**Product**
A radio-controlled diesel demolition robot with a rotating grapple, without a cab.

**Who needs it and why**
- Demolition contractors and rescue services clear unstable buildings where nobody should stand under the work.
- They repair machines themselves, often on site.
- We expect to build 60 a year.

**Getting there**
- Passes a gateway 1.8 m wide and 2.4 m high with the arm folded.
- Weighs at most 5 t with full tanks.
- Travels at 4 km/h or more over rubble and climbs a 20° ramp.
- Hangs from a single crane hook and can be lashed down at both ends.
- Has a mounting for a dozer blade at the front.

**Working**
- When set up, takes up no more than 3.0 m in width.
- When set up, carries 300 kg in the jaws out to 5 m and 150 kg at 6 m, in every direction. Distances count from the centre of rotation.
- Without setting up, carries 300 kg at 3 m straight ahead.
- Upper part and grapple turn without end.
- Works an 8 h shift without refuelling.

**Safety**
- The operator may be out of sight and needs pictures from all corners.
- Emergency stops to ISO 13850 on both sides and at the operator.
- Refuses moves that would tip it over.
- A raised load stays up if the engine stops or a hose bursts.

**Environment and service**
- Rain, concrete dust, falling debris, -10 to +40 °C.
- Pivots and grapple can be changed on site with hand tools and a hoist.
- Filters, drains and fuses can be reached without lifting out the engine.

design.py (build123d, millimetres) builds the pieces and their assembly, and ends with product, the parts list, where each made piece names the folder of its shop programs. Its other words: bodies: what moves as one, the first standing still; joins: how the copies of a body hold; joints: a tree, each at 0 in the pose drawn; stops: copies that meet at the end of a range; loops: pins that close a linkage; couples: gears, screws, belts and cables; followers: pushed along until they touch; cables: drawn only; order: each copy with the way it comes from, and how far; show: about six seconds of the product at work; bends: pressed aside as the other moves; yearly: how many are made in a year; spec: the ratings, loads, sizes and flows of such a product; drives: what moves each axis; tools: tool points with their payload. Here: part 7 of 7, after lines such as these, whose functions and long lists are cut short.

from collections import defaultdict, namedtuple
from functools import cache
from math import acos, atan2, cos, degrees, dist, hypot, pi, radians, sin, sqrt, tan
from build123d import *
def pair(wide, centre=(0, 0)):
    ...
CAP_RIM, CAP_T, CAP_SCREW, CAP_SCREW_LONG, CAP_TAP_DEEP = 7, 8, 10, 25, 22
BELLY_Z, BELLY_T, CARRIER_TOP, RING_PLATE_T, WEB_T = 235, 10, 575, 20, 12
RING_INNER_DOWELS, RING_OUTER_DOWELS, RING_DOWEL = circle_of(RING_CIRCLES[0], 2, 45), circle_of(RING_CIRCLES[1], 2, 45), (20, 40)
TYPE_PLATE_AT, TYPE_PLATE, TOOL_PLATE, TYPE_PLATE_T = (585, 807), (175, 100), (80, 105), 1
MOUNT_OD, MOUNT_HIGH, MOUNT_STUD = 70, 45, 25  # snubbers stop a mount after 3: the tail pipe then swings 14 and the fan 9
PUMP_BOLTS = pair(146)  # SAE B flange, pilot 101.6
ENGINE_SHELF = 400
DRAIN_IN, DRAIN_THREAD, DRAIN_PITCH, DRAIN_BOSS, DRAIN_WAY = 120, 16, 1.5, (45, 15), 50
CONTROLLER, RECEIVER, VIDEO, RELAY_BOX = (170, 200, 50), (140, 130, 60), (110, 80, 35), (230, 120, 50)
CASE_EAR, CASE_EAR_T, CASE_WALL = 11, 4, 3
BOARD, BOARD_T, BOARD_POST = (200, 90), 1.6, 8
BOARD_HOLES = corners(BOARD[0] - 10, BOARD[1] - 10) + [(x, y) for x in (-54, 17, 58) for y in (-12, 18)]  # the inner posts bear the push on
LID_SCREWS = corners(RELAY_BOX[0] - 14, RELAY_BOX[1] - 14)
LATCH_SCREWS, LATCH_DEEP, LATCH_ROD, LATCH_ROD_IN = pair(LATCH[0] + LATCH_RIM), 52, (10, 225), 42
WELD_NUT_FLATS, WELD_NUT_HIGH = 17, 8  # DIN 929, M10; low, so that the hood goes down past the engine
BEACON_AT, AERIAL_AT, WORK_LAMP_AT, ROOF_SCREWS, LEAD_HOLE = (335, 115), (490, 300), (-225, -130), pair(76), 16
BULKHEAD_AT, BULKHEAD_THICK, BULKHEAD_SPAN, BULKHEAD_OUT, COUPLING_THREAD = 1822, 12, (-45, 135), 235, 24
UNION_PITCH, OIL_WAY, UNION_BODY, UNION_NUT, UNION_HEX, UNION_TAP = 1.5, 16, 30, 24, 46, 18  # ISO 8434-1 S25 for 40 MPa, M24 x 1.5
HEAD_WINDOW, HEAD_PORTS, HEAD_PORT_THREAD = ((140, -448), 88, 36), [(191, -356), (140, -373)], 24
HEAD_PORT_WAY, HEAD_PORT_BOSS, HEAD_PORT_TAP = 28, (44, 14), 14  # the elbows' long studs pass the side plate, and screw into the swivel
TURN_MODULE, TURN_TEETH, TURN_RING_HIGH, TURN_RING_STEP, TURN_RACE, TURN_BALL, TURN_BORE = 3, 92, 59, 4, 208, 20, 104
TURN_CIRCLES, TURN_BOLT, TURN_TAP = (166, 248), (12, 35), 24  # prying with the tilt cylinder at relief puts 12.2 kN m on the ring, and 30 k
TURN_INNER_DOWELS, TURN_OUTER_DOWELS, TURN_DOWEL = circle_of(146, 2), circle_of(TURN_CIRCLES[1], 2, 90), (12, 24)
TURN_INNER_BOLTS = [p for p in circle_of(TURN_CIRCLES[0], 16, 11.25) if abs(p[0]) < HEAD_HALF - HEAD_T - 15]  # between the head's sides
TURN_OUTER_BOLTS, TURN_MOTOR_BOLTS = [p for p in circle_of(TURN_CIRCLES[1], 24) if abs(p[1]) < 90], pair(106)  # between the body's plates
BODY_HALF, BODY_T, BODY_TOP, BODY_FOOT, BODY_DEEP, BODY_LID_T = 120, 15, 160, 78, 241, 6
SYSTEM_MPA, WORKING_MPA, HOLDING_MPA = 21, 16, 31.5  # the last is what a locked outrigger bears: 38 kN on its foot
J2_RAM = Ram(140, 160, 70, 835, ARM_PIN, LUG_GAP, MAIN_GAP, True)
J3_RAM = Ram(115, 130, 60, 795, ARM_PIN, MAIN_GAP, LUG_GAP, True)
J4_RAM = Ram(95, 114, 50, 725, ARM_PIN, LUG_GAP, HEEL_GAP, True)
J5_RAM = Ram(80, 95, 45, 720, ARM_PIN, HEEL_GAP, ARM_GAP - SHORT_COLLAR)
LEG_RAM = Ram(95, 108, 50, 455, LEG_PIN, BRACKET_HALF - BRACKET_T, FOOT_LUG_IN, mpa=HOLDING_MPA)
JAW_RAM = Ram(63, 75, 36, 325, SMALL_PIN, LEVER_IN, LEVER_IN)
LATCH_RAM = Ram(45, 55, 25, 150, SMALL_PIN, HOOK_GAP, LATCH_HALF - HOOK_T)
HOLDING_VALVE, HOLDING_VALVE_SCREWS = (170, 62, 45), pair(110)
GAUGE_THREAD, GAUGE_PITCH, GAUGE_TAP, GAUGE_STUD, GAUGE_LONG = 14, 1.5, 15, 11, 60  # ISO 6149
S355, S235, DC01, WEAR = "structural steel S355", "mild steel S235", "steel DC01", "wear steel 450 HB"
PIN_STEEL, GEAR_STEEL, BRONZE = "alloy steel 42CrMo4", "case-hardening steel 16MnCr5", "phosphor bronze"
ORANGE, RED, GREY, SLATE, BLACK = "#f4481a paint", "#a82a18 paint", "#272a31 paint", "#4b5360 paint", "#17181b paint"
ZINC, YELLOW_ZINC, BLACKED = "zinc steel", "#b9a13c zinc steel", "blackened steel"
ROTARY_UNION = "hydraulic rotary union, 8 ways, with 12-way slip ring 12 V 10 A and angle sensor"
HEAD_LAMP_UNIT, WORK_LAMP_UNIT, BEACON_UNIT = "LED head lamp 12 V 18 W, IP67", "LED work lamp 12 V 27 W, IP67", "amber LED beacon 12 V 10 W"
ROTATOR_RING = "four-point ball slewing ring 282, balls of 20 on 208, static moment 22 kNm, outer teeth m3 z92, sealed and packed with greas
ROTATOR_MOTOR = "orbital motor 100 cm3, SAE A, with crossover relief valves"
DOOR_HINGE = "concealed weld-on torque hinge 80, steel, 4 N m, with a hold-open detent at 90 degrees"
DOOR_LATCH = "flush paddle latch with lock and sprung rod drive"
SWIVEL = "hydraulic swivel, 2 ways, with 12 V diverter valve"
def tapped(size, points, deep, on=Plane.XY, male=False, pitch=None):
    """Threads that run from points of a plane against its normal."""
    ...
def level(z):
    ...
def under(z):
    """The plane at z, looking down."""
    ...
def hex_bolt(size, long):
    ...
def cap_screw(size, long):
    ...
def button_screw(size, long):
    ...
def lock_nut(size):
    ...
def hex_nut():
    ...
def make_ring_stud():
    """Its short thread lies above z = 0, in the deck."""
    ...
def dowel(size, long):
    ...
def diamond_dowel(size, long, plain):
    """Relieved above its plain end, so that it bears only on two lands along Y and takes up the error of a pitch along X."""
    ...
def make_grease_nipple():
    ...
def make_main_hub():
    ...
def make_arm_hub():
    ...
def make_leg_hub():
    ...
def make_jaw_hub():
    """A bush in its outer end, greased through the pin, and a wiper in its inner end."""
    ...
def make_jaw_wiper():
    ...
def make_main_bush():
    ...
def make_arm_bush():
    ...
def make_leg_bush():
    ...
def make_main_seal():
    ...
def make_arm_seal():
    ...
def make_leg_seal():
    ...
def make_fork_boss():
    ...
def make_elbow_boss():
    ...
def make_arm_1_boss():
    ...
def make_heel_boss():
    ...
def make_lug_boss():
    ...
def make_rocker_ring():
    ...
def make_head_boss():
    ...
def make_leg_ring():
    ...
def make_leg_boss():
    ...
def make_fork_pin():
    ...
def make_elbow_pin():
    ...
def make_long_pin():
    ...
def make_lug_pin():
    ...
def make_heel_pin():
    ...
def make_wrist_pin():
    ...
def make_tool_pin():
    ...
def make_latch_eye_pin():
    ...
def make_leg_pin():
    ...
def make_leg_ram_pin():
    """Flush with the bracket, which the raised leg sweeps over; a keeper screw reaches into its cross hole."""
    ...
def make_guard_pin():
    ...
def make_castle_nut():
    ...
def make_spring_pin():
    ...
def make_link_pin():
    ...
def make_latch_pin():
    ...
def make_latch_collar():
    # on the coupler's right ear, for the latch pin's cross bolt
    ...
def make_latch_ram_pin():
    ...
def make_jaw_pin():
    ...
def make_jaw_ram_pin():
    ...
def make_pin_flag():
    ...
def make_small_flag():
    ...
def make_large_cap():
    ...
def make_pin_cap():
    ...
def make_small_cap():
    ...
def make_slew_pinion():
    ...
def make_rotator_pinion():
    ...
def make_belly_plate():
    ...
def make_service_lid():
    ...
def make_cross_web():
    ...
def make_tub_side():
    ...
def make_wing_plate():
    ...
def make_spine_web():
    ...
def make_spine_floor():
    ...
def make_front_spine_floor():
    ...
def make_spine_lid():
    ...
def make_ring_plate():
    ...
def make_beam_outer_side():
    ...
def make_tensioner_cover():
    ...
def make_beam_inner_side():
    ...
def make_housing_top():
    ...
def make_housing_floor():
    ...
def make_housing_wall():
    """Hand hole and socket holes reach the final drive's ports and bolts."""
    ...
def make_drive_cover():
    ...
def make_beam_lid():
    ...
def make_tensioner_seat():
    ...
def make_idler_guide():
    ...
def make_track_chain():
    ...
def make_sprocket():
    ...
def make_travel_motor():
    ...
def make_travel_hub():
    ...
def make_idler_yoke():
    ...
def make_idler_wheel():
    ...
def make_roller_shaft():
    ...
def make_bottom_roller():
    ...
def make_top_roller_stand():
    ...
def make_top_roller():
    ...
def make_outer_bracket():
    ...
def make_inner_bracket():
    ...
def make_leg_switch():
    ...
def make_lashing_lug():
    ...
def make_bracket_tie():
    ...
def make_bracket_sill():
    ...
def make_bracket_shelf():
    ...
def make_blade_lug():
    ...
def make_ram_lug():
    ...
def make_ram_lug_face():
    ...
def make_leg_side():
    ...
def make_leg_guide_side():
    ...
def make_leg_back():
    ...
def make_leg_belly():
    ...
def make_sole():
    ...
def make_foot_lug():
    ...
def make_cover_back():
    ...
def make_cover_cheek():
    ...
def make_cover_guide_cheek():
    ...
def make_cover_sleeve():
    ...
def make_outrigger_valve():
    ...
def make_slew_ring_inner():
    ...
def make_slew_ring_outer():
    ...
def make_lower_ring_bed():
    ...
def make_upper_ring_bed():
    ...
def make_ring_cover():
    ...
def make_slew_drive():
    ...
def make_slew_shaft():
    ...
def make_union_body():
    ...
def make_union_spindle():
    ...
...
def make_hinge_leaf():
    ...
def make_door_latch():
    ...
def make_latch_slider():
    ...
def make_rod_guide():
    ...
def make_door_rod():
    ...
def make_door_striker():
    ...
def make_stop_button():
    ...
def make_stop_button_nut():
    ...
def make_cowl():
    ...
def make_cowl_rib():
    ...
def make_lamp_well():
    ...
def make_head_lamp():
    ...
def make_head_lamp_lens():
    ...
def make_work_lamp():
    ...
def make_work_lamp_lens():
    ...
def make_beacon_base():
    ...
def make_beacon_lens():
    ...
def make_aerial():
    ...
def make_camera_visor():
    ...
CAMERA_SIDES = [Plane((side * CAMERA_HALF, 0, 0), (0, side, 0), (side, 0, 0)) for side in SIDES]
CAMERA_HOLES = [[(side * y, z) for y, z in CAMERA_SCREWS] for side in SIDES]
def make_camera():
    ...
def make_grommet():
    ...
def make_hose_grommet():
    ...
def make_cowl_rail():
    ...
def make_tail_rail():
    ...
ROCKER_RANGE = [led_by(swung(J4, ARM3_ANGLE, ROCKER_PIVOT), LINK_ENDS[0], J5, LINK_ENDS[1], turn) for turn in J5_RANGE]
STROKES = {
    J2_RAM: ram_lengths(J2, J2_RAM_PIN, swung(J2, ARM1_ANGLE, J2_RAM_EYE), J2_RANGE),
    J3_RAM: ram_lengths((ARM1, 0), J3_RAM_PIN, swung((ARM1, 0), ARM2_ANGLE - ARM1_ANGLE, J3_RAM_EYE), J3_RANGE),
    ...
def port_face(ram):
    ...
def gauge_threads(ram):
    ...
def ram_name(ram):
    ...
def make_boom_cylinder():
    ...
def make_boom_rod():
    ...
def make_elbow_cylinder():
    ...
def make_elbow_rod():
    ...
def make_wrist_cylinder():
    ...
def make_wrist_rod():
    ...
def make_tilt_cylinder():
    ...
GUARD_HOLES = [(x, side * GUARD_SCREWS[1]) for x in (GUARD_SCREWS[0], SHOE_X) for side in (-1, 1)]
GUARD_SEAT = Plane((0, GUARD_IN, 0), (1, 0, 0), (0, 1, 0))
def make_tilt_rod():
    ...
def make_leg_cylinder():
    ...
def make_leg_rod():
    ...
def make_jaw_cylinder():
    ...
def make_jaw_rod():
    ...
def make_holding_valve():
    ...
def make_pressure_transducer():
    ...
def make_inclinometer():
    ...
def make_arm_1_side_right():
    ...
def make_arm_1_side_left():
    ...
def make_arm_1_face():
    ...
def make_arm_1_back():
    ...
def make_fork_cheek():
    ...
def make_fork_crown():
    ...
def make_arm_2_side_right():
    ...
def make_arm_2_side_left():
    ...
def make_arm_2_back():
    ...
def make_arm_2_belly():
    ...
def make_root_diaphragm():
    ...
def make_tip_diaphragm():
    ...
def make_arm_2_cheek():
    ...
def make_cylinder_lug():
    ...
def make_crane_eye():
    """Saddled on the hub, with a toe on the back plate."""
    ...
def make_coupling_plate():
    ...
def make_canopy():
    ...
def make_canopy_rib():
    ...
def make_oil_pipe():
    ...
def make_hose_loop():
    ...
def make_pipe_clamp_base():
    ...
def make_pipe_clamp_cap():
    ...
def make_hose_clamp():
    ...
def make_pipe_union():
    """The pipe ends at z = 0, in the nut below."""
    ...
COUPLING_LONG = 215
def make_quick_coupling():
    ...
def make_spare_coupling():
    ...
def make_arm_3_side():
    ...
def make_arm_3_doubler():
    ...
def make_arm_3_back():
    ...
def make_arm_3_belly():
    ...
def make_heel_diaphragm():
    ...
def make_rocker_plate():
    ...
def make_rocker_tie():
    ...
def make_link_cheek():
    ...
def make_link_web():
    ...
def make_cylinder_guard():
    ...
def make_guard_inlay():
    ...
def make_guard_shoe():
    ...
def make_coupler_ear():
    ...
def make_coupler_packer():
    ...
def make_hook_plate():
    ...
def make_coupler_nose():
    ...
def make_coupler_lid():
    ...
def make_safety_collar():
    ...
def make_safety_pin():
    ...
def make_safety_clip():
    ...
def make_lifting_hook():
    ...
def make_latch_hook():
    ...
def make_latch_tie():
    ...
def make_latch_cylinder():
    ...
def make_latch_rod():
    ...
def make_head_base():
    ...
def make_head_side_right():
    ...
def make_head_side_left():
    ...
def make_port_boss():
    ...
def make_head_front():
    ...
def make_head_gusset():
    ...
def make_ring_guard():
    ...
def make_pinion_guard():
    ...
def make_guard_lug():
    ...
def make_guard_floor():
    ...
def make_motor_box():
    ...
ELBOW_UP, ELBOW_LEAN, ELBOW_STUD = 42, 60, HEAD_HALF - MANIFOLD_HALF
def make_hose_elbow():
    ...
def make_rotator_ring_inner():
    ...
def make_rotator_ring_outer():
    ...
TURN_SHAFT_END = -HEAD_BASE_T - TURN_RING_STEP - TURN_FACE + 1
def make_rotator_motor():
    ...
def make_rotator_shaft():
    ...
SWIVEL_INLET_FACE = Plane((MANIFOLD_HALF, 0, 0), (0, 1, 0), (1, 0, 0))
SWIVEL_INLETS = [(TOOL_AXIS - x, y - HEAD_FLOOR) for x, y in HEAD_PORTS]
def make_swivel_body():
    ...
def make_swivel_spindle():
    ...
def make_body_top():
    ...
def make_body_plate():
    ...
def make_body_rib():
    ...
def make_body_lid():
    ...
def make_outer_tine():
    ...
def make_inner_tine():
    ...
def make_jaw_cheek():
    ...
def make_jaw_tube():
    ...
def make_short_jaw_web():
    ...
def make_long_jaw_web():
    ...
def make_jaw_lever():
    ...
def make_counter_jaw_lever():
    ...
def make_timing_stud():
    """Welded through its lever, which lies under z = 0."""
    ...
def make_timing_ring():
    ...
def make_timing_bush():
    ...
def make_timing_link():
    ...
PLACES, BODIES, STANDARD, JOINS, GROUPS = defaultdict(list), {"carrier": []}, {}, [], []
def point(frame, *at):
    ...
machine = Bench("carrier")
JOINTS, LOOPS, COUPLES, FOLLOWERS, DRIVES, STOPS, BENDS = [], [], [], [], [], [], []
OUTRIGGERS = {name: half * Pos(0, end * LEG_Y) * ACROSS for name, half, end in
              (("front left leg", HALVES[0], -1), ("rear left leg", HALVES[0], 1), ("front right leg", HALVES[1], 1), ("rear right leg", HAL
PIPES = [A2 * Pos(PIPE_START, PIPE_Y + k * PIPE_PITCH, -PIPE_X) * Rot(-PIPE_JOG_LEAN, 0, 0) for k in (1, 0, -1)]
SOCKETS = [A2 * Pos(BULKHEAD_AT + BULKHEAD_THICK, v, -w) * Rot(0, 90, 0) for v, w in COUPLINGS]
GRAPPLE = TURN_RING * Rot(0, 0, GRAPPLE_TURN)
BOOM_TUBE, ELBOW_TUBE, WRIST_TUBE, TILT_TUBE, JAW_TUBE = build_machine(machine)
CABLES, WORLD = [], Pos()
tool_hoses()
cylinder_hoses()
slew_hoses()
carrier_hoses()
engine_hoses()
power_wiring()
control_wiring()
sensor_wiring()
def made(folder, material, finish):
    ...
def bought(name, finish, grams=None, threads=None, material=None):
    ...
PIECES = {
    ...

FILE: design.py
    "Union body": bought(ROTARY_UNION, "blackened steel", 13000),
    "Union spindle": bought(ROTARY_UNION, "steel", 11000),
    "Torque arm": made("torque_arm", S235, ZINC),
    "Deck plate": made("deck_plate", S355, GREY),
    "Rear skirt left": made("rear_skirt_left", S235, GREY),
    "Rear skirt right": made("rear_skirt_right", S235, GREY),
    "Side skirt right": made("side_skirt_right", S235, GREY),
    "Side skirt left": made("side_skirt_left", S235, GREY),
    "Corner skirt left": made("corner_skirt_left", S235, GREY),
    "Corner skirt right": made("corner_skirt_right", S235, GREY),
    "Front skirt left": made("front_skirt_left", S235, GREY),
    "Front skirt right": made("front_skirt_right", S235, GREY),
    "Tail skirt right": made("tail_skirt_right", S235, GREY),
    "Tail skirt left": made("tail_skirt_left", S235, GREY),
    "Tower plate": made("tower_plate", S355, GREY),
    "Type plate": bought("blank type plate 175x100, anodised, self-adhesive", "aluminium", 47, material="aluminium 5052-H32"),
    "Deck tie": made("deck_tie", S355, GREY),
    "Tower nose": made("tower_nose", S355, GREY),
    "Engine pedestal": made("engine_pedestal", S235, GREY),
    "Engine mount": bought("captive bell mount 70x45 M12, rubber with built-in snubbers at 3 mm each way, stud and thread", ZINC, 600, tapped(12, [(0, 0)], MOUNT_STUD, male=True) + tapped(12, [(0, 0)], 22, level(MOUNT_HIGH))),
    "Engine": bought("diesel engine, 4 cylinders 2.3 l, 30.5 kW at 2200 rpm, with fan, starter, 12 V 55 A alternator, fuel solenoid, sump drain valve and water-separating fuel filter", "#3c4a58 paint", 205000, tapped(12, PUMP_BOLTS, 25, BELL_FACE) + tapped(10, CAN_HOLES, 20, level(ENGINE_SHELF))),
    "Pump": bought("load-sensing axial piston pump 45 cm3, 21 MPa, SAE B, with power limiter, coupling and pilot pump", "blackened steel", 31000),
    "Air cleaner": bought("dry air cleaner 170 with bracket", "black plastic", 2800),
    "Silencer": bought("exhaust silencer 170 with outlet clamp", "steel", 7500),
    "Tail pipe": made("tail_pipe", S235, "#33363b paint"),
    "Cooler": bought("radiator and oil cooler side by side, 28 + 10 kW, with a plenum over both cores and a fan ring", "#26282b paint", 42000),
    "Valve bank": bought("load-sensing proportional valve bank, 10 sections 12 V, 100 l/min, with dump valve, two-speed valve and pressure sensors", "blackened steel", 52000),
    "Battery": bought("lead-acid starter battery 12 V 74 Ah, L3", "black plastic", 18000),
    "Battery mat": bought("battery mat 278x175x6, EPDM sponge, self-adhesive", "black rubber", 45, material="foam"),
    "Pole fuse": bought("battery pole clamp with isolator, starter stud and bolt-on fuses 80 A and 40 A, covered", "red plastic", 350),
    "Battery clamp": made("battery_clamp", S235, ZINC),
    "Horn": bought("horn 12 V 4 A", "black plastic", 400),
    "Oil tank floor": made("oil_tank_floor", S235, GREY),
    "Oil tank top": made("oil_tank_top", S235, GREY),
    "Oil tank end": made("oil_tank_end", S235, GREY),
    "Fuel tank floor": made("fuel_tank_floor", S235, GREY),
    "Fuel tank top": made("fuel_tank_top", S235, GREY),
    "Fuel tank end": made("fuel_tank_end", S235, GREY),
    "Tank foot": made("tank_foot", S235, GREY),
    "Port ring": made("port_ring", S235, GREY),
    "Tank baffle": made("tank_baffle", S235, GREY),
    "Clean-out ring": made("clean_out_ring", S235, GREY),
    "Clean-out cover": bought("tank cleaning cover 250 with gasket", "aluminium", 1300),
    "Drain boss": made("drain_boss", S235, GREY),
    "Drain plug": bought("drain plug DIN 910 M16x1.5 with sealing ring", ZINC, 38, tapped(DRAIN_THREAD, [(0, 0)], PLUG_LONG, male=True, pitch=DRAIN_PITCH)),
    "Filler cap": bought("tank filler with breather cap, strainer and gasket", "black plastic", 350),
    "Return filter": bought("tank-top return filter 10 micron, 120 l/min, with gasket", "aluminium", 2200),
    "Suction filter": bought("tank-top suction strainer with dip tube, level and temperature sender, drain ports and gasket", "aluminium", 1600),
    "Fuel pick-up": bought("tank-top diesel pick-up with strainer, level sender, return port and gasket", "aluminium", 1200),
    "Fuel filler": bought("flanged fuel filler neck 76 with vented locking cap, strainer and gasket", "black plastic", 1100),
    "Electrics panel": made("electrics_panel", S235, ZINC),
    "Panel rib": made("panel_rib", S235, ZINC),
    "Panel heel": made("panel_heel", S235, ZINC),
    "Controller": bought("sealed machine controller 12 V, two CAN buses, 32 PWM valve outputs of 2 A, two-channel watchdog, switch and 4 to 20 mA inputs, tilt sensor", "aluminium", 1300),
    "Radio receiver": bought("radio remote receiver 433 MHz 12 V, CAN, two monitored stop contacts", "#d8b21a plastic", 800),
    "Video transmitter": bought("four-channel wireless video transmitter 12 V 8 W", "black plastic", 350),
    "Relay box": bought("IP65 enclosure base 230x120 with board posts", "grey plastic", 320, tapped(3, BOARD_HOLES, 8, level(CASE_WALL + BOARD_POST)) + tapped(4, LID_SCREWS, 12, level(RELAY_BOX[2]))),
    "Cable entry": bought("rubber multi-cable entry IP65 with strain relief, 14 cables, for a slot 186x14", "black rubber", 28, material="rubber"),
    "Relay box lid": bought("IP65 enclosure lid 230x120 with gasket", "grey plastic", 110),
    "Relay board": made("relay_board", "FR4", "green"),
    "Front bulkhead": made("front_bulkhead", S235, ORANGE),
    "Middle hoop": made("middle_hoop", S235, ORANGE),
    "Hood foot": made("hood_foot", S235, ORANGE),
    "Tail panel": made("tail_panel", S235, ORANGE),
    "Filter lid": made("filter_lid", DC01, ORANGE),
    "Roof": made("roof", DC01, ORANGE),
    "Roof lid": made("roof_lid", DC01, ORANGE),
    "Oil lid": made("oil_lid", DC01, ORANGE),
    "Fuel lid": made("fuel_lid", DC01, ORANGE),
    "Cooler baffle": made("cooler_baffle", DC01, ORANGE),
    "Hatch": made("hatch", DC01, ORANGE),
    "Hatch post": made("hatch_post", S355, ORANGE),
    "Weld nut": bought("weld nut DIN 929 M10", ORANGE, 10, tapped(10, [(0, 0)], WELD_NUT_HIGH, level(WELD_NUT_HIGH)), S235),
    "Side panel": made("side_panel", DC01, ORANGE),
    "Rear door left": made("rear_door_left", DC01, ORANGE),
    "Rear door right": made("rear_door_right", DC01, ORANGE),
    "Front door left": made("front_door_left", DC01, ORANGE),
    "Front door right": made("front_door_right", DC01, ORANGE),
    "Hinge foot": bought(DOOR_HINGE, ORANGE, 480, material=S355),
    "Hinge leaf": bought(DOOR_HINGE, ORANGE, 320, material=S355),
    "Door latch": bought(DOOR_LATCH, "black paint", 470, tapped(4, LATCH_SCREWS, 5, under(0))),
    "Latch slider": bought(DOOR_LATCH, ZINC, 40, tapped(LATCH_ROD[0], [(0, 0)], 22, under(0))),
    "Rod guide": made("rod_guide", S235, ORANGE),
    "Door rod": bought(f"ROD M{LATCH_ROD[0]}x{LATCH_ROD[1]}", ZINC),
    "Door striker": made("door_striker", S355, GREY),
    "Stop button": bought("emergency stop button 22 mm, two opening contacts, 12 V 6 A", "red plastic", 70, tapped(22, [(0, 0)], 16, male=True, pitch=1.5)),
    "Stop button nut": bought("ring nut M22x1.5", "black plastic", 4, tapped(22, [(0, 0)], 7, level(7), pitch=1.5)),
    "Cowl": made("cowl", DC01, ORANGE),
    "Cowl rib": made("cowl_rib", S235, ORANGE),
    "Lamp well": made("lamp_well", DC01, ORANGE),
    "Head lamp": bought(HEAD_LAMP_UNIT, "black plastic", 500, tapped(6, pair(70), 12, under(0))),
    "Head lamp lens": bought(HEAD_LAMP_UNIT, "white plastic", 50),
    "Work lamp": bought(WORK_LAMP_UNIT, "black plastic", 700, tapped(6, ROOF_SCREWS, 12, under(0))),
    "Work lamp lens": bought(WORK_LAMP_UNIT, "white plastic", 60),
    "Beacon base": bought(BEACON_UNIT, "black plastic", 400, tapped(6, ROOF_SCREWS, 12, under(0))),
    "Beacon lens": bought(BEACON_UNIT, "#ff9a10 plastic", 150),
    "Aerial": bought("twin roof aerial, 433 MHz and video, on its base", "black plastic", 300, tapped(6, ROOF_SCREWS, 12, under(0))),
    "Camera visor": made("camera_visor", DC01, ORANGE),
    "Camera": bought("infrared camera 12 V 3 W, IP67", "black plastic", 250, [thread for face, holes in zip(CAMERA_SIDES, CAMERA_HOLES) for thread in tapped(5, holes, 11, face)]),
    "Grommet": bought("rubber grommet, 16 hole, 2 panel, 5 bore", "black rubber", 3, material="rubber"),
    "Hose grommet": bought("rubber grommet, 90 hole, 12 panel, 70 bore", "black rubber", 55, material="rubber"),
    "Cowl rail": made("cowl_rail", S235, GREY),
    "Tail rail": made("tail_rail", S235, GREY),
    "Boom cylinder": bought(ram_name(J2_RAM), BLACK, 57000, tapped(8, HOLDING_VALVE_SCREWS, 16, port_face(J2_RAM)) + gauge_threads(J2_RAM)),
    "Boom rod": bought(ram_name(J2_RAM), "chrome", 38000),
    "Elbow cylinder": bought(ram_name(J3_RAM), BLACK, 38000, tapped(8, HOLDING_VALVE_SCREWS, 16, port_face(J3_RAM))),
    "Elbow rod": bought(ram_name(J3_RAM), "chrome", 24500),
    "Wrist cylinder": bought(ram_name(J4_RAM), BLACK, 32000, tapped(8, HOLDING_VALVE_SCREWS, 16, port_face(J4_RAM))),
    "Wrist rod": bought(ram_name(J4_RAM), "chrome", 18000),
    "Tilt cylinder": bought(ram_name(J5_RAM), BLACK, 25000),
    "Tilt rod": bought(ram_name(J5_RAM), "chrome", 16000, tapped(8, GUARD_HOLES[:2], 20, GUARD_SEAT)),
    "Leg cylinder": bought(ram_name(LEG_RAM), BLACK, 16800, gauge_threads(LEG_RAM)),
    "Leg rod": bought(ram_name(LEG_RAM), "chrome", 14500),
    "Jaw cylinder": bought(ram_name(JAW_RAM), BLACK, 6800),
    "Jaw rod": bought(ram_name(JAW_RAM), "chrome", 3600),
    "Holding valve": bought("double counterbalance valve, flanged, G1/2, 35 MPa", ZINC, 3200),
    "Pressure transducer": bought("pressure transducer 40 MPa, M14x1.5, 12 V, 4 to 20 mA, IP67, with M12 plug", "chrome", 70, tapped(GAUGE_THREAD, [(0, 0)], GAUGE_STUD, male=True, pitch=GAUGE_PITCH)),

    "Inclinometer": bought("gyro-stabilised inclinometer, 360 degrees, 12 V 0.5 W, CANopen Safety, IP67, with two M12 plugs", "black plastic", 150),
    "Arm 1 side right": made("arm_1_side_right", S355, ORANGE),
    "Arm 1 side left": made("arm_1_side_left", S355, ORANGE),
    "Arm 1 face": made("arm_1_face", S355, ORANGE),
    "Arm 1 back": made("arm_1_back", S355, ORANGE),
    "Fork cheek": made("fork_cheek", S355, ORANGE),
    "Fork crown": made("fork_crown", S355, ORANGE),
    "Arm 2 side right": made("arm_2_side_right", S355, ORANGE),
    "Arm 2 side left": made("arm_2_side_left", S355, ORANGE),
    "Arm 2 back": made("arm_2_back", S355, ORANGE),
    "Arm 2 belly": made("arm_2_belly", S355, ORANGE),
    "Root diaphragm": made("root_diaphragm", S355, ORANGE),
    "Tip diaphragm": made("tip_diaphragm", S355, ORANGE),
    "Arm 2 cheek": made("arm_2_cheek", S355, ORANGE),
    "Cylinder lug": made("cylinder_lug", S355, ORANGE),
    "Crane eye": made("crane_eye", S355, ORANGE),
    "Coupling plate": made("coupling_plate", S355, ORANGE),
    "Canopy": made("canopy", S355, ORANGE),
    "Canopy rib": made("canopy_rib", S355, ORANGE),
    "Oil pipe": made("oil_pipe", S355, RED),
    "Pipe clamp base": bought("DIN 3015 clamp base, three pipes 25", "black plastic", 140),
    "Pipe clamp cap": bought("DIN 3015 clamp cap, three pipes 25", YELLOW_ZINC, 220),
    "Hose clamp": bought("six-way hose clamp 26", YELLOW_ZINC, 450),
    "Pipe union": bought("cutting-ring union ISO 8434-1 S25, 40 MPa, with nut, female M24x1.5 with soft seal", YELLOW_ZINC, 450, tapped(COUPLING_THREAD, [(0, 0)], UNION_TAP + 3, level(UNION_BODY), pitch=UNION_PITCH)),
    "Quick coupling": bought("ISO 16028 flat-face quick coupling size 16, both halves, with bulkhead stud M24x1.5", "chrome", 900, tapped(COUPLING_THREAD, [(0, 0)], BULKHEAD_THICK + UNION_TAP, male=True, pitch=UNION_PITCH)),
    "Spare coupling": bought("ISO 16028 flat-face socket size 16 with bulkhead stud M24x1.5", "chrome", 600, tapped(COUPLING_THREAD, [(0, 0)], BULKHEAD_THICK + UNION_TAP, male=True, pitch=UNION_PITCH)),
    "Arm 3 side": made("arm_3_side", S355, ORANGE),
    "Arm 3 doubler": made("arm_3_doubler", S355, ORANGE),
    "Hose loop": made("hose_loop", S235, ORANGE),
    "Arm 3 back": made("arm_3_back", S355, ORANGE),
    "Arm 3 belly": made("arm_3_belly", S355, ORANGE),
    "Heel diaphragm": made("heel_diaphragm", S355, ORANGE),
    "Rocker plate": made("rocker_plate", S355, SLATE),
    "Rocker tie": made("rocker_tie", S355, SLATE),
    "Link cheek": made("link_cheek", S355, SLATE),
    "Link web": made("link_web", S355, SLATE),
    "Cylinder guard": made("cylinder_guard", S235, SLATE),
    "Guard inlay": made("guard_inlay", S235, SLATE),
    "Guard shoe": made("guard_shoe", "acetal (POM)", "black plastic"),
    "Coupler ear": made("coupler_ear", S355, SLATE),
    "Coupler packer": made("coupler_packer", S355, SLATE),
    "Hook plate": made("hook_plate", WEAR, SLATE),
    "Coupler nose": made("coupler_nose", S355, SLATE),
    "Coupler lid": made("coupler_lid", S355, SLATE),
    "Safety collar": made("safety_collar", S355, SLATE),
    "Safety pin": made("safety_pin", PIN_STEEL, YELLOW_ZINC),
    "Safety clip": {**bought("spring cotter clip DIN 11024, 4 wire", ZINC, 20, material="spring steel"), "flexible": True},
    "Lifting hook": made("lifting_hook", S355, SLATE),
    "Latch hook": made("latch_hook", WEAR, SLATE),
    "Latch tie": made("latch_tie", S355, SLATE),
    "Latch cylinder": bought(ram_name(LATCH_RAM), BLACK, 3500),
    "Latch rod": bought(ram_name(LATCH_RAM), "chrome", 1400),
    "Head base": made("head_base", S355, SLATE),
    "Head side right": made("head_side_right", S355, SLATE),
    "Head side left": made("head_side_left", S355, SLATE),
    "Port boss": made("port_boss", S355, SLATE),
    "Head front": made("head_front", S355, SLATE),
    "Tool plate": bought("blank type plate 105x80, anodised, self-adhesive", "aluminium", 23, material="aluminium 5052-H32"),
    "Head gusset": made("head_gusset", S355, SLATE),
    "Ring guard": made("ring_guard", S235, SLATE),
    "Pinion guard": made("pinion_guard", S235, SLATE),
    "Guard lug": made("guard_lug", S235, SLATE),
    "Guard floor": made("guard_floor", S235, SLATE),
    "Motor box": made("motor_box", S235, RED),
    "Hose elbow": bought("extra-long swivel elbow M24x1.5 with crimped 45 degree hose end", "chrome", 620, tapped(HEAD_PORT_THREAD, [(0, 0)], HEAD_PORT_TAP, level(-ELBOW_STUD), male=True, pitch=UNION_PITCH)),
    "Rotator ring inner": bought(ROTATOR_RING, "steel", 10000, tapped(TURN_BOLT[0], TURN_INNER_BOLTS, TURN_TAP, level(TURN_RING_HIGH))),
    "Rotator ring outer": bought(ROTATOR_RING, "steel", 9500, tapped(TURN_BOLT[0], TURN_OUTER_BOLTS, TURN_TAP, under(0))),
    "Diamond dowel 12x24": bought("diamond locating pin 12 m6 x 24, hardened", "steel", 18, material="bearing steel 100Cr6"),
    "Rotator motor": bought(ROTATOR_MOTOR, BLACK, 6200),
    "Rotator shaft": bought(ROTATOR_MOTOR, "steel", 500, tapped(CAP_SCREW, [(0, 0)], CAP_TAP_DEEP, under(TURN_SHAFT_END))),
    "Swivel body": bought(SWIVEL, ZINC, 6200, tapped(HEAD_PORT_THREAD, SWIVEL_INLETS, HEAD_PORT_TAP + 3, SWIVEL_INLET_FACE, pitch=UNION_PITCH)),
    "Swivel spindle": bought(SWIVEL, "steel", 1700),
    "Body top": made("body_top", S355, SLATE),
    "Body plate": made("body_plate", S355, SLATE),
    "Body rib": made("body_rib", S355, SLATE),
    "Body lid": made("body_lid", S355, SLATE),
    "Outer tine": made("outer_tine", WEAR, SLATE),
    "Inner tine": made("inner_tine", WEAR, SLATE),
    "Jaw cheek": made("jaw_cheek", S355, SLATE),
    "Jaw tube": made("jaw_tube", S355, SLATE),
    "Short jaw web": made("short_jaw_web", S235, SLATE),
    "Long jaw web": made("long_jaw_web", S235, SLATE),
    "Jaw lever": made("jaw_lever", S355, SLATE),
    "Counter jaw lever": made("counter_jaw_lever", S355, SLATE),
    "Timing stud": made("timing_stud", PIN_STEEL, SLATE),
    "Timing ring": bought("hardened and ground inner ring IR 30x35x20.5", "steel", 40, material="bearing steel 100Cr6"),
    "Timing bush": bought("fibre-wound self-lubricating bush 35x41x20, 140 MPa", "black plastic", 14, material="PA6-GF30"),
    "Timing link": made("timing_link", S355, SLATE),
    **{name: {"bought": norm} for name, norm in STANDARD.items()},
}


def copies(name, piece):
    return [place * piece for place in PLACES[name]]


if __name__ == "__main__":
    assembly = Compound(children=[
        *copies("Grease nipple", make_grease_nipple()),  # Grease nipple
        *copies("Main hub", make_main_hub()),  # Main hub
        *copies("Tower hub", make_main_hub()),  # Tower hub
        *copies("Arm hub", make_arm_hub()),  # Arm hub
        *copies("Link hub", make_arm_hub()),  # Link hub
        *copies("Leg hub", make_leg_hub()),  # Leg hub
        *copies("Jaw hub", make_jaw_hub()),  # Jaw hub
        *copies("Main bush", make_main_bush()),  # Main bush
        *copies("Arm bush", make_arm_bush()),  # Arm bush
        *copies("Leg bush", make_leg_bush()),  # Leg bush
        *copies("Main seal", make_main_seal()),  # Main seal
        *copies("Arm seal", make_arm_seal()),  # Arm seal
        *copies("Leg seal", make_leg_seal()),  # Leg seal
        *copies("Jaw wiper", make_jaw_wiper()),  # Jaw wiper
        *copies("Fork boss", make_fork_boss()),  # Fork boss
        *copies("Elbow boss", make_elbow_boss()),  # Elbow boss
        *copies("Arm 1 boss", make_arm_1_boss()),  # Arm 1 boss
        *copies("Heel boss", make_heel_boss()),  # Heel boss
        *copies("Lug boss", make_lug_boss()),  # Lug boss
        *copies("Ear boss", make_lug_boss()),  # Ear boss
        *copies("Tower boss", make_lug_boss()),  # Tower boss
        *copies("Rocker ring", make_rocker_ring()),  # Rocker ring
        *copies("Head boss", make_head_boss()),  # Head boss
        *copies("Leg ring", make_leg_ring()),  # Leg ring
        *copies("Leg boss", make_leg_boss()),  # Leg boss
        *copies("Fork pin", make_fork_pin()),  # Fork pin
        *copies("Elbow pin", make_elbow_pin()),  # Elbow pin
        *copies("Long pin", make_long_pin()),  # Long pin
        *copies("Lug pin", make_lug_pin()),  # Lug pin
        *copies("Heel pin", make_heel_pin()),  # Heel pin
        *copies("Wrist pin", make_wrist_pin()),  # Wrist pin
        *copies("Tool pin", make_tool_pin()),  # Tool pin
        *copies("Latch eye pin", make_latch_eye_pin()),  # Latch eye pin
        *copies("Leg pin", make_leg_pin()),  # Leg pin
        *copies("Leg ram pin", make_leg_ram_pin()),  # Leg ram pin
        *copies("Guard pin", make_guard_pin()),  # Guard pin
        *copies("Link pin", make_link_pin()),  # Link pin
        *copies("Latch pin", make_latch_pin()),  # Latch pin
        *copies("Latch collar", make_latch_collar()),  # Latch collar
        *copies("Latch ram pin", make_latch_ram_pin()),  # Latch ram pin
        *copies("Jaw pin", make_jaw_pin()),  # Jaw pin
        *copies("Jaw ram pin", make_jaw_ram_pin()),  # Jaw ram pin
        *copies("Pin flag", make_pin_flag()),  # Pin flag
        *copies("Small flag", make_small_flag()),  # Small flag
        *copies("Large cap", make_large_cap()),  # Large cap
        *copies("Castle nut", make_castle_nut()),  # Castle nut
        *copies("Spring pin", make_spring_pin()),  # Spring pin
        *copies("Pin cap", make_pin_cap()),  # Pin cap
        *copies("Small cap", make_small_cap()),  # Small cap
        *copies("Slew pinion", make_slew_pinion()),  # Slew pinion
        *copies("Rotator pinion", make_rotator_pinion()),  # Rotator pinion
        *copies("Belly plate", make_belly_plate()),  # Belly plate
        *copies("Service lid", make_service_lid()),  # Service lid
        *copies("Cross web", make_cross_web()),  # Cross web
        *copies("Tub side", make_tub_side()),  # Tub side
        *copies("Wing plate", make_wing_plate()),  # Wing plate
        *copies("Spine web", make_spine_web()),  # Spine web
        *copies("Spine floor", make_spine_floor()),  # Spine floor
        *copies("Front spine floor", make_front_spine_floor()),  # Front spine floor
        *copies("Spine lid", make_spine_lid()),  # Spine lid
        *copies("Ring plate", make_ring_plate()),  # Ring plate
        *copies("Beam outer side", make_beam_outer_side()),  # Beam outer side
        *copies("Tensioner cover", make_tensioner_cover()),  # Tensioner cover
        *copies("Beam inner side", make_beam_inner_side()),  # Beam inner side
        *copies("Housing top", make_housing_top()),  # Housing top
        *copies("Housing floor", make_housing_floor()),  # Housing floor
        *copies("Housing wall", make_housing_wall()),  # Housing wall
        *copies("Drive cover", make_drive_cover()),  # Drive cover
        *copies("Beam lid", make_beam_lid()),  # Beam lid
        *copies("Tensioner seat", make_tensioner_seat()),  # Tensioner seat
        *copies("Idler guide", make_idler_guide()),  # Idler guide
        *copies("Track chain", make_track_chain()),  # Track chain
        *copies("Sprocket", make_sprocket()),  # Sprocket
        *copies("Travel motor", make_travel_motor()),  # Travel motor
        *copies("Travel hub", make_travel_hub()),  # Travel hub
        *copies("Idler yoke", make_idler_yoke()),  # Idler yoke
        *copies("Idler wheel", make_idler_wheel()),  # Idler wheel
        *copies("Bottom roller", make_bottom_roller()),  # Bottom roller
        *copies("Roller shaft", make_roller_shaft()),  # Roller shaft
        *copies("Top roller", make_top_roller()),  # Top roller
        *copies("Top roller stand", make_top_roller_stand()),  # Top roller stand
        *copies("Outer bracket", make_outer_bracket()),  # Outer bracket
        *copies("Inner bracket", make_inner_bracket()),  # Inner bracket
        *copies("Leg switch", make_leg_switch()),  # Leg switch
        *copies("Lashing lug", make_lashing_lug()),  # Lashing lug
        *copies("Bracket tie", make_bracket_tie()),  # Bracket tie
        *copies("Bracket sill", make_bracket_sill()),  # Bracket sill
        *copies("Bracket shelf", make_bracket_shelf()),  # Bracket shelf
        *copies("Blade lug", make_blade_lug()),  # Blade lug
        *copies("Ram lug", make_ram_lug()),  # Ram lug
        *copies("Ram lug face", make_ram_lug_face()),  # Ram lug face
        *copies("Leg side", make_leg_side()),  # Leg side
        *copies("Leg guide side", make_leg_guide_side()),  # Leg guide side
        *copies("Leg back", make_leg_back()),  # Leg back
        *copies("Leg belly", make_leg_belly()),  # Leg belly
        *copies("Sole", make_sole()),  # Sole
        *copies("Foot lug", make_foot_lug()),  # Foot lug
        *copies("Cover back", make_cover_back()),  # Cover back
        *copies("Cover cheek", make_cover_cheek()),  # Cover cheek
        *copies("Cover guide cheek", make_cover_guide_cheek()),  # Cover guide cheek
        *copies("Cover sleeve", make_cover_sleeve()),  # Cover sleeve
        *copies("Outrigger valve", make_outrigger_valve()),  # Outrigger valve
        *copies("Slew ring inner", make_slew_ring_inner()),  # Slew ring inner
        *copies("Slew ring outer", make_slew_ring_outer()),  # Slew ring outer
        *copies("Lower ring bed", make_lower_ring_bed()),  # Lower ring bed
        *copies("Upper ring bed", make_upper_ring_bed()),  # Upper ring bed
        *copies("Ring stud", make_ring_stud()),  # Ring stud
        *copies("Diamond dowel 20x40", diamond_dowel(*RING_DOWEL, RING_PLATE_T)),  # Diamond dowel 20x40
        *copies("Ring cover", make_ring_cover()),  # Ring cover
        *copies("Slew drive", make_slew_drive()),  # Slew drive
        *copies("Slew shaft", make_slew_shaft()),  # Slew shaft
        *copies("Union body", make_union_body()),  # Union body
        *copies("Union spindle", make_union_spindle()),  # Union spindle
        *copies("Torque arm", make_torque_arm()),  # Torque arm
        *copies("Deck plate", make_deck_plate()),  # Deck plate
        *copies("Rear skirt left", make_rear_skirt_left()),  # Rear skirt left
        *copies("Rear skirt right", make_rear_skirt_right()),  # Rear skirt right
        *copies("Side skirt right", make_side_skirt_right()),  # Side skirt right
        *copies("Side skirt left", make_side_skirt_left()),  # Side skirt left
        *copies("Corner skirt left", make_corner_skirt_left()),  # Corner skirt left
        *copies("Corner skirt right", make_corner_skirt_right()),  # Corner skirt right
        *copies("Front skirt left", make_front_skirt_left()),  # Front skirt left
        *copies("Front skirt right", make_front_skirt_right()),  # Front skirt right
        *copies("Tail skirt right", make_tail_skirt_right()),  # Tail skirt right
        *copies("Tail skirt left", make_tail_skirt_left()),  # Tail skirt left
        *copies("Tower plate", make_tower_plate()),  # Tower plate
        *copies("Type plate", type_plate(TYPE_PLATE)),  # Type plate
        *copies("Deck tie", make_deck_tie()),  # Deck tie
        *copies("Tower nose", make_tower_nose()),  # Tower nose
        *copies("Engine pedestal", make_engine_pedestal()),  # Engine pedestal
        *copies("Engine mount", make_engine_mount()),  # Engine mount
        *copies("Engine", make_engine()),  # Engine
        *copies("Pump", make_pump()),  # Pump
        *copies("Air cleaner", make_air_cleaner()),  # Air cleaner
        *copies("Silencer", make_silencer()),  # Silencer
        *copies("Tail pipe", make_tail_pipe()),  # Tail pipe
        *copies("Cooler", make_cooler()),  # Cooler
        *copies("Valve bank", make_valve_bank()),  # Valve bank
        *copies("Battery", make_battery()),  # Battery
        *copies("Battery mat", make_battery_mat()),  # Battery mat
        *copies("Pole fuse", make_pole_fuse()),  # Pole fuse
        *copies("Battery clamp", make_battery_clamp()),  # Battery clamp
        *copies("Horn", make_horn()),  # Horn
        *copies("Oil tank floor", make_oil_tank_floor()),  # Oil tank floor
        *copies("Oil tank top", make_oil_tank_top()),  # Oil tank top
        *copies("Oil tank end", make_oil_tank_end()),  # Oil tank end
        *copies("Fuel tank floor", make_fuel_tank_floor()),  # Fuel tank floor
        *copies("Fuel tank top", make_fuel_tank_top()),  # Fuel tank top
        *copies("Fuel tank end", make_fuel_tank_end()),  # Fuel tank end
        *copies("Tank foot", make_tank_foot()),  # Tank foot
        *copies("Port ring", make_port_ring()),  # Port ring
        *copies("Tank baffle", make_tank_baffle()),  # Tank baffle
        *copies("Clean-out ring", make_clean_out_ring()),  # Clean-out ring
        *copies("Clean-out cover", make_clean_out_cover()),  # Clean-out cover
        *copies("Drain boss", make_drain_boss()),  # Drain boss
        *copies("Drain plug", make_drain_plug()),  # Drain plug
        *copies("Filler cap", make_filler_cap()),  # Filler cap
        *copies("Return filter", make_return_filter()),  # Return filter
        *copies("Suction filter", make_suction_filter()),  # Suction filter
        *copies("Fuel pick-up", make_fuel_pick_up()),  # Fuel pick-up
        *copies("Fuel filler", make_fuel_filler()),  # Fuel filler
        *copies("Electrics panel", make_electrics_panel()),  # Electrics panel
        *copies("Panel rib", make_panel_rib()),  # Panel rib
        *copies("Panel heel", make_panel_heel()),  # Panel heel
        *copies("Controller", make_controller()),  # Controller
        *copies("Radio receiver", make_radio_receiver()),  # Radio receiver
        *copies("Video transmitter", make_video_transmitter()),  # Video transmitter
        *copies("Relay box", make_relay_box()),  # Relay box
        *copies("Cable entry", make_cable_entry()),  # Cable entry
        *copies("Relay box lid", make_relay_box_lid()),  # Relay box lid
        *copies("Relay board", make_relay_board()),  # Relay board
        *copies("Front bulkhead", make_front_bulkhead()),  # Front bulkhead
        *copies("Middle hoop", make_middle_hoop()),  # Middle hoop
        *copies("Hood foot", make_hood_foot()),  # Hood foot
        *copies("Tail panel", make_tail_panel()),  # Tail panel
        *copies("Filter lid", make_filter_lid()),  # Filter lid
        *copies("Roof", make_roof()),  # Roof
        *copies("Roof lid", make_roof_lid()),  # Roof lid
        *copies("Oil lid", make_oil_lid()),  # Oil lid
        *copies("Fuel lid", make_fuel_lid()),  # Fuel lid
        *copies("Cooler baffle", make_cooler_baffle()),  # Cooler baffle
        *copies("Hatch", make_hatch()),  # Hatch
        *copies("Hatch post", make_hatch_post()),  # Hatch post
        *copies("Weld nut", make_weld_nut()),  # Weld nut
        *copies("Side panel", make_side_panel()),  # Side panel
        *copies("Rear door left", make_rear_door_left()),  # Rear door left
        *copies("Rear door right", make_rear_door_right()),  # Rear door right
        *copies("Front door left", make_front_door_left()),  # Front door left
        *copies("Front door right", make_front_door_right()),  # Front door right
        *copies("Hinge foot", make_hinge_foot()),  # Hinge foot
        *copies("Hinge leaf", make_hinge_leaf()),  # Hinge leaf
        *copies("Door latch", make_door_latch()),  # Door latch
        *copies("Latch slider", make_latch_slider()),  # Latch slider
        *copies("Rod guide", make_rod_guide()),  # Rod guide
        *copies("Door rod", make_door_rod()),  # Door rod
        *copies("Door striker", make_door_striker()),  # Door striker
        *copies("Stop button", make_stop_button()),  # Stop button
        *copies("Stop button nut", make_stop_button_nut()),  # Stop button nut
        *copies("Cowl", make_cowl()),  # Cowl
        *copies("Cowl rib", make_cowl_rib()),  # Cowl rib
        *copies("Lamp well", make_lamp_well()),  # Lamp well
        *copies("Head lamp", make_head_lamp()),  # Head lamp
        *copies("Head lamp lens", make_head_lamp_lens()),  # Head lamp lens
        *copies("Work lamp", make_work_lamp()),  # Work lamp
        *copies("Work lamp lens", make_work_lamp_lens()),  # Work lamp lens
        *copies("Beacon base", make_beacon_base()),  # Beacon base
        *copies("Beacon lens", make_beacon_lens()),  # Beacon lens
        *copies("Aerial", make_aerial()),  # Aerial
        *copies("Camera visor", make_camera_visor()),  # Camera visor
        *copies("Camera", make_camera()),  # Camera
        *copies("Grommet", make_grommet()),  # Grommet
        *copies("Hose grommet", make_hose_grommet()),  # Hose grommet
        *copies("Cowl rail", make_cowl_rail()),  # Cowl rail
        *copies("Tail rail", make_tail_rail()),  # Tail rail
        *copies("Boom cylinder", make_boom_cylinder()),  # Boom cylinder
        *copies("Boom rod", make_boom_rod()),  # Boom rod
        *copies("Elbow cylinder", make_elbow_cylinder()),  # Elbow cylinder
        *copies("Elbow rod", make_elbow_rod()),  # Elbow rod
        *copies("Wrist cylinder", make_wrist_cylinder()),  # Wrist cylinder
        *copies("Wrist rod", make_wrist_rod()),  # Wrist rod
        *copies("Tilt cylinder", make_tilt_cylinder()),  # Tilt cylinder
        *copies("Tilt rod", make_tilt_rod()),  # Tilt rod
        *copies("Leg cylinder", make_leg_cylinder()),  # Leg cylinder
        *copies("Leg rod", make_leg_rod()),  # Leg rod
        *copies("Jaw cylinder", make_jaw_cylinder()),  # Jaw cylinder
        *copies("Jaw rod", make_jaw_rod()),  # Jaw rod
        *copies("Holding valve", make_holding_valve()),  # Holding valve
        *copies("Pressure transducer", make_pressure_transducer()),  # Pressure transducer
        *copies("Inclinometer", make_inclinometer()),  # Inclinometer
        *copies("Arm 1 side right", make_arm_1_side_right()),  # Arm 1 side right
        *copies("Arm 1 side left", make_arm_1_side_left()),  # Arm 1 side left
        *copies("Arm 1 face", make_arm_1_face()),  # Arm 1 face
        *copies("Arm 1 back", make_arm_1_back()),  # Arm 1 back
        *copies("Fork cheek", make_fork_cheek()),  # Fork cheek
        *copies("Fork crown", make_fork_crown()),  # Fork crown
        *copies("Arm 2 side right", make_arm_2_side_right()),  # Arm 2 side right
        *copies("Arm 2 side left", make_arm_2_side_left()),  # Arm 2 side left
        *copies("Arm 2 back", make_arm_2_back()),  # Arm 2 back
        *copies("Arm 2 belly", make_arm_2_belly()),  # Arm 2 belly
        *copies("Root diaphragm", make_root_diaphragm()),  # Root diaphragm
        *copies("Tip diaphragm", make_tip_diaphragm()),  # Tip diaphragm
        *copies("Arm 2 cheek", make_arm_2_cheek()),  # Arm 2 cheek
        *copies("Cylinder lug", make_cylinder_lug()),  # Cylinder lug
        *copies("Crane eye", make_crane_eye()),  # Crane eye
        *copies("Coupling plate", make_coupling_plate()),  # Coupling plate
        *copies("Canopy", make_canopy()),  # Canopy
        *copies("Canopy rib", make_canopy_rib()),  # Canopy rib
        *copies("Oil pipe", make_oil_pipe()),  # Oil pipe
        *copies("Pipe clamp base", make_pipe_clamp_base()),  # Pipe clamp base
        *copies("Pipe clamp cap", make_pipe_clamp_cap()),  # Pipe clamp cap
        *copies("Hose clamp", make_hose_clamp()),  # Hose clamp
        *copies("Pipe union", make_pipe_union()),  # Pipe union
        *copies("Quick coupling", make_quick_coupling()),  # Quick coupling
        *copies("Spare coupling", make_spare_coupling()),  # Spare coupling
        *copies("Arm 3 side", make_arm_3_side()),  # Arm 3 side
        *copies("Arm 3 doubler", make_arm_3_doubler()),  # Arm 3 doubler
        *copies("Hose loop", make_hose_loop()),  # Hose loop
        *copies("Arm 3 back", make_arm_3_back()),  # Arm 3 back
        *copies("Arm 3 belly", make_arm_3_belly()),  # Arm 3 belly
        *copies("Heel diaphragm", make_heel_diaphragm()),  # Heel diaphragm
        *copies("Rocker plate", make_rocker_plate()),  # Rocker plate
        *copies("Rocker tie", make_rocker_tie()),  # Rocker tie
        *copies("Link cheek", make_link_cheek()),  # Link cheek
        *copies("Link web", make_link_web()),  # Link web
        *copies("Cylinder guard", make_cylinder_guard()),  # Cylinder guard
        *copies("Guard inlay", make_guard_inlay()),  # Guard inlay
        *copies("Guard shoe", make_guard_shoe()),  # Guard shoe
        *copies("Coupler ear", make_coupler_ear()),  # Coupler ear
        *copies("Coupler packer", make_coupler_packer()),  # Coupler packer
        *copies("Hook plate", make_hook_plate()),  # Hook plate
        *copies("Coupler nose", make_coupler_nose()),  # Coupler nose
        *copies("Coupler lid", make_coupler_lid()),  # Coupler lid
        *copies("Safety collar", make_safety_collar()),  # Safety collar
        *copies("Safety pin", make_safety_pin()),  # Safety pin
        *copies("Safety clip", make_safety_clip()),  # Safety clip
        *copies("Lifting hook", make_lifting_hook()),  # Lifting hook
        *copies("Latch hook", make_latch_hook()),  # Latch hook
        *copies("Latch tie", make_latch_tie()),  # Latch tie
        *copies("Latch cylinder", make_latch_cylinder()),  # Latch cylinder
        *copies("Latch rod", make_latch_rod()),  # Latch rod
        *copies("Head base", make_head_base()),  # Head base
        *copies("Head side right", make_head_side_right()),  # Head side right
        *copies("Head side left", make_head_side_left()),  # Head side left
        *copies("Port boss", make_port_boss()),  # Port boss
        *copies("Head front", make_head_front()),  # Head front
        *copies("Tool plate", type_plate(TOOL_PLATE)),  # Tool plate
        *copies("Head gusset", make_head_gusset()),  # Head gusset
        *copies("Ring guard", make_ring_guard()),  # Ring guard
        *copies("Pinion guard", make_pinion_guard()),  # Pinion guard
        *copies("Guard lug", make_guard_lug()),  # Guard lug
        *copies("Guard floor", make_guard_floor()),  # Guard floor
        *copies("Motor box", make_motor_box()),  # Motor box
        *copies("Hose elbow", make_hose_elbow()),  # Hose elbow
        *copies("Rotator ring inner", make_rotator_ring_inner()),  # Rotator ring inner
        *copies("Rotator ring outer", make_rotator_ring_outer()),  # Rotator ring outer
        *copies("Diamond dowel 12x24", diamond_dowel(*TURN_DOWEL, BODY_T)),  # Diamond dowel 12x24
        *copies("Rotator motor", make_rotator_motor()),  # Rotator motor
        *copies("Rotator shaft", make_rotator_shaft()),  # Rotator shaft
        *copies("Swivel body", make_swivel_body()),  # Swivel body
        *copies("Swivel spindle", make_swivel_spindle()),  # Swivel spindle
        *copies("Body top", make_body_top()),  # Body top
        *copies("Body plate", make_body_plate()),  # Body plate
        *copies("Body rib", make_body_rib()),  # Body rib
        *copies("Body lid", make_body_lid()),  # Body lid
        *copies("Outer tine", make_outer_tine()),  # Outer tine
        *copies("Inner tine", make_inner_tine()),  # Inner tine
        *copies("Jaw cheek", make_jaw_cheek()),  # Jaw cheek
        *copies("Jaw tube", make_jaw_tube()),  # Jaw tube
        *copies("Short jaw web", make_short_jaw_web()),  # Short jaw web
        *copies("Long jaw web", make_long_jaw_web()),  # Long jaw web
        *copies("Jaw lever", make_jaw_lever()),  # Jaw lever
        *copies("Counter jaw lever", make_counter_jaw_lever()),  # Counter jaw lever
        *copies("Timing stud", make_timing_stud()),  # Timing stud
        *copies("Timing ring", make_timing_ring()),  # Timing ring
        *copies("Timing bush", make_timing_bush()),  # Timing bush
        *copies("Timing link", make_timing_link()),  # Timing link
        *copies("Bolt M6x30", hex_bolt(6, 30)),  # Bolt M6x30
        *copies("Bolt M8x20", hex_bolt(8, 20)),  # Bolt M8x20
        *copies("Bolt M10x16", hex_bolt(10, 16)),  # Bolt M10x16
        *copies("Bolt M10x20", hex_bolt(10, 20)),  # Bolt M10x20
        *copies("Bolt M10x25", hex_bolt(10, 25)),  # Bolt M10x25
        *copies("Bolt M10x35", hex_bolt(10, 35)),  # Bolt M10x35
        *copies("Bolt M10x80", hex_bolt(10, 80)),  # Bolt M10x80
        *copies("Bolt M10x90", hex_bolt(10, 90)),  # Bolt M10x90
        *copies("Bolt M12x30", hex_bolt(12, 30)),  # Bolt M12x30
        *copies("Bolt M12x35", hex_bolt(12, 35)),  # Bolt M12x35
        *copies("Bolt M12x40", hex_bolt(12, 40)),  # Bolt M12x40
        *copies("Bolt M12x120", hex_bolt(12, 120)),  # Bolt M12x120
        *copies("Bolt M16x35", hex_bolt(16, 35)),  # Bolt M16x35
        *copies("Bolt M16x45", hex_bolt(16, 45)),  # Bolt M16x45
        *copies("Bolt M16x90", hex_bolt(16, 90)),  # Bolt M16x90
        *copies("Button screw M5x10", button_screw(5, 10)),  # Button screw M5x10
        *copies("Button screw M6x8", button_screw(6, 8)),  # Button screw M6x8
        *copies("Button screw M6x10", button_screw(6, 10)),  # Button screw M6x10
        *copies("Cap screw M3x8", cap_screw(3, 8)),  # Cap screw M3x8
        *copies("Cap screw M4x6", cap_screw(4, 6)),  # Cap screw M4x6
        *copies("Cap screw M4x12", cap_screw(4, 12)),  # Cap screw M4x12
        *copies("Cap screw M6x10", cap_screw(6, 10)),  # Cap screw M6x10
        *copies("Cap screw M6x30", cap_screw(6, 30)),  # Cap screw M6x30
        *copies("Cap screw M8x20", cap_screw(8, 20)),  # Cap screw M8x20
        *copies("Cap screw M8x25", cap_screw(8, 25)),  # Cap screw M8x25
        *copies("Cap screw M8x35", cap_screw(8, 35)),  # Cap screw M8x35
        *copies("Cap screw M8x60", cap_screw(8, 60)),  # Cap screw M8x60
        *copies("Cap screw M8x70", cap_screw(8, 70)),  # Cap screw M8x70
        *copies("Cap screw M12x35", cap_screw(12, 35)),  # Cap screw M12x35
        *copies("Cap screw M12x45", cap_screw(12, 45)),  # Cap screw M12x45
        *copies("Lock nut M10", lock_nut(10)),  # Lock nut M10
        *copies("Lock nut M12", lock_nut(12)),  # Lock nut M12
        *copies("Nut M16", hex_nut()),  # Nut M16
        *copies("Dowel 12x24", dowel(*TURN_DOWEL)),  # Dowel 12x24
        *copies("Dowel 20x40", dowel(*RING_DOWEL)),  # Dowel 20x40
    ])

product = {
    "name": "Radio-controlled diesel demolition robot with rotating grapple",
    "yearly": 60,
    "pieces": PIECES,
    "bodies": BODIES,
    "joins": JOINS,
    "joints": JOINTS,
    "stops": STOPS,
    "loops": LOOPS,
    "couples": COUPLES,
    "followers": FOLLOWERS,
    "bends": BENDS,

    "drives": DRIVES,
    # On its outriggers and with full tanks it carries 300 kg out to 5 m and 150 kg at the full reach of 6.6 m, all round and
    # 10 degrees from tipping. At full reach with that load the first arm's cylinder takes 14.2 MPa and the second's 16.
    # On its tracks it carries 300 kg out to 3.3 m straight ahead, and slews all round only with the arm drawn in.
    "tools": [{"on": "Body lid-1", "at": point(GRAPPLE, 0, 0, -480), "payload_kg": 300}],
    # 12 V rail: battery 74 Ah and alternator 55 A. From the isolator on the plus pole go the starter's lead (35 mm2), the alternator's (16 mm2,
    #   fuse 80 A) and the relay board's (6 mm2, fuse 40 A). Battery, engine and board each have their return to an earth bolt in the deck.
    # Relay board, F1 20 A: stop relays K1 and K4 (30 A) in series, then the controller's valve outputs (2.5 mm2) and the engine's fuel solenoid.
    #   The most at once: four leg selectors (1.5 A each), leg section, both tracks, dump valve and second speed (1.2 A each) and fuel (1 A),
    #   13 A, or 14.7 A at the alternator's 14.2 V.
    #   Each relay has a loop of its own, a core of the stop cable, through one contact of the receiver and one of each stop button:
    #   loop A brings plus to K1's coil and loop B earth to K4's, so a short between them blows F4. Either relay drops the dump valve and stops the
    #   engine. The controller reads both relays' back contacts, and won't start unless both have dropped.
    # F4 5 A: controller logic, receiver and video transmitter (8 W), which feeds the four cameras (3 W each). CAN joins receiver and controller.
    # F2 10 A: relay K2, head lamps (2 x 18 W), work lamp (27 W), beacon (10 W). F3 5 A: relay K3, horn (4 A). The controller works both coils.
    # Controller: a loom to the valve bank (10 sections, dump valve, second speed, pressure sensors), one to the engine (start relay, speed, oil
    #   pressure, temperature), a lead to each tank's level sender, one to the rotary union, one up the arm to the grapple's diverter valve (1.2 A),
    #   one to each of the first arm's two pressure transducers (4 to 20 mA), and a second CAN bus, with its supply, through the four inclinometers.
    # Outriggers: the bank's tenth section raises and lowers, and signals the load to the pump; a selector coil (1.5 A) joins each leg to it. The slip
    #   ring's 12 ways: 4 coils, their return, the sensors' supply, the switches of the front and of the rear legs, each pair in series, and 4 transducers.
    # Support: a foot counts as set when its switch reports the leg below 40 degrees and its cylinder has come to rest at 3 to 18 MPa (4 to 23 kN; a leg
    #   in the air shows none, and one at the end of its stroke 21). That stands until a leg or a track is moved. With four feet set the tipping lines lie
    #   1167 to the side and 1330 ahead; else, and at any sensor fault, they are the tracks': 682 to the side and 855 ahead.
    # Overload: the transducers lie on the cylinder's side of the holding valve, and read both chambers whether the arm is held, raised or lowered; the
    #   controller stops the cylinder short of its ends. From them, the three arms' angles, the slew angle and the deck's tilt it works out the load and
    #   the centre of gravity. Within 10 degrees of tipping (on level ground about 50 kN m round the slew axis on the feet, 34 ahead and 25 to the side
    #   on the tracks) the horn sounds and every move that makes it worse is stopped: reaching out, lifting, slewing toward a nearer line, raising a leg.
    # Tail swing: raised legs stand in it. Unless all switches report their legs below 40 degrees, the controller keeps the slew within 10 degrees of
    #   straight ahead, by the union's angle sensor, and won't lower the first arm; slewed further, it raises no leg past its switch.
    # Travel and slew brakes are sprung and lifted by oil; load-holding valves lock arm, latch, jaws and legs.
    "cables": CABLES,
    "order": GROUPS + machine.steps,
    "show": [
        {"move": {"boom": -14, "elbow": 8, "wrist": -6, "tilt": -13, "rotator": 78, "jaw": 31}, "seconds": 1.3},
        {"move": {"jaw": -35}, "seconds": 0.7},
        {"move": {"boom": 12, "elbow": 4, "wrist": 20, "tilt": -55, "rotator": 0, "slew": -60}, "seconds": 1.6},
        {"move": {"jaw": 30}, "seconds": 0.5},
        {"move": {"boom": 34, "elbow": -25, "wrist": -35, "tilt": -20, "jaw": 0, "slew": 0}, "seconds": 1.5},
        {"move": {**dict.fromkeys(OUTRIGGERS, 80), "left sprocket": 120, "right sprocket": 120}, "seconds": 1.2},
    ],
    "spec": {"grams": 4500000, "volts": 12, "loads": [{"in": "Oil pipe-3", "bar": 10 * SYSTEM_MPA}],
             "flows": [{"of": "hydraulic oil", "bar": 10 * SYSTEM_MPA, "in": point(pipe, 5, 0, 0), "out": point(socket, 0, 0, COUPLING_LONG - 5), "bore": OIL_WAY - 1}
                       for pipe, socket in zip(PIPES[:2], SOCKETS)]},
}
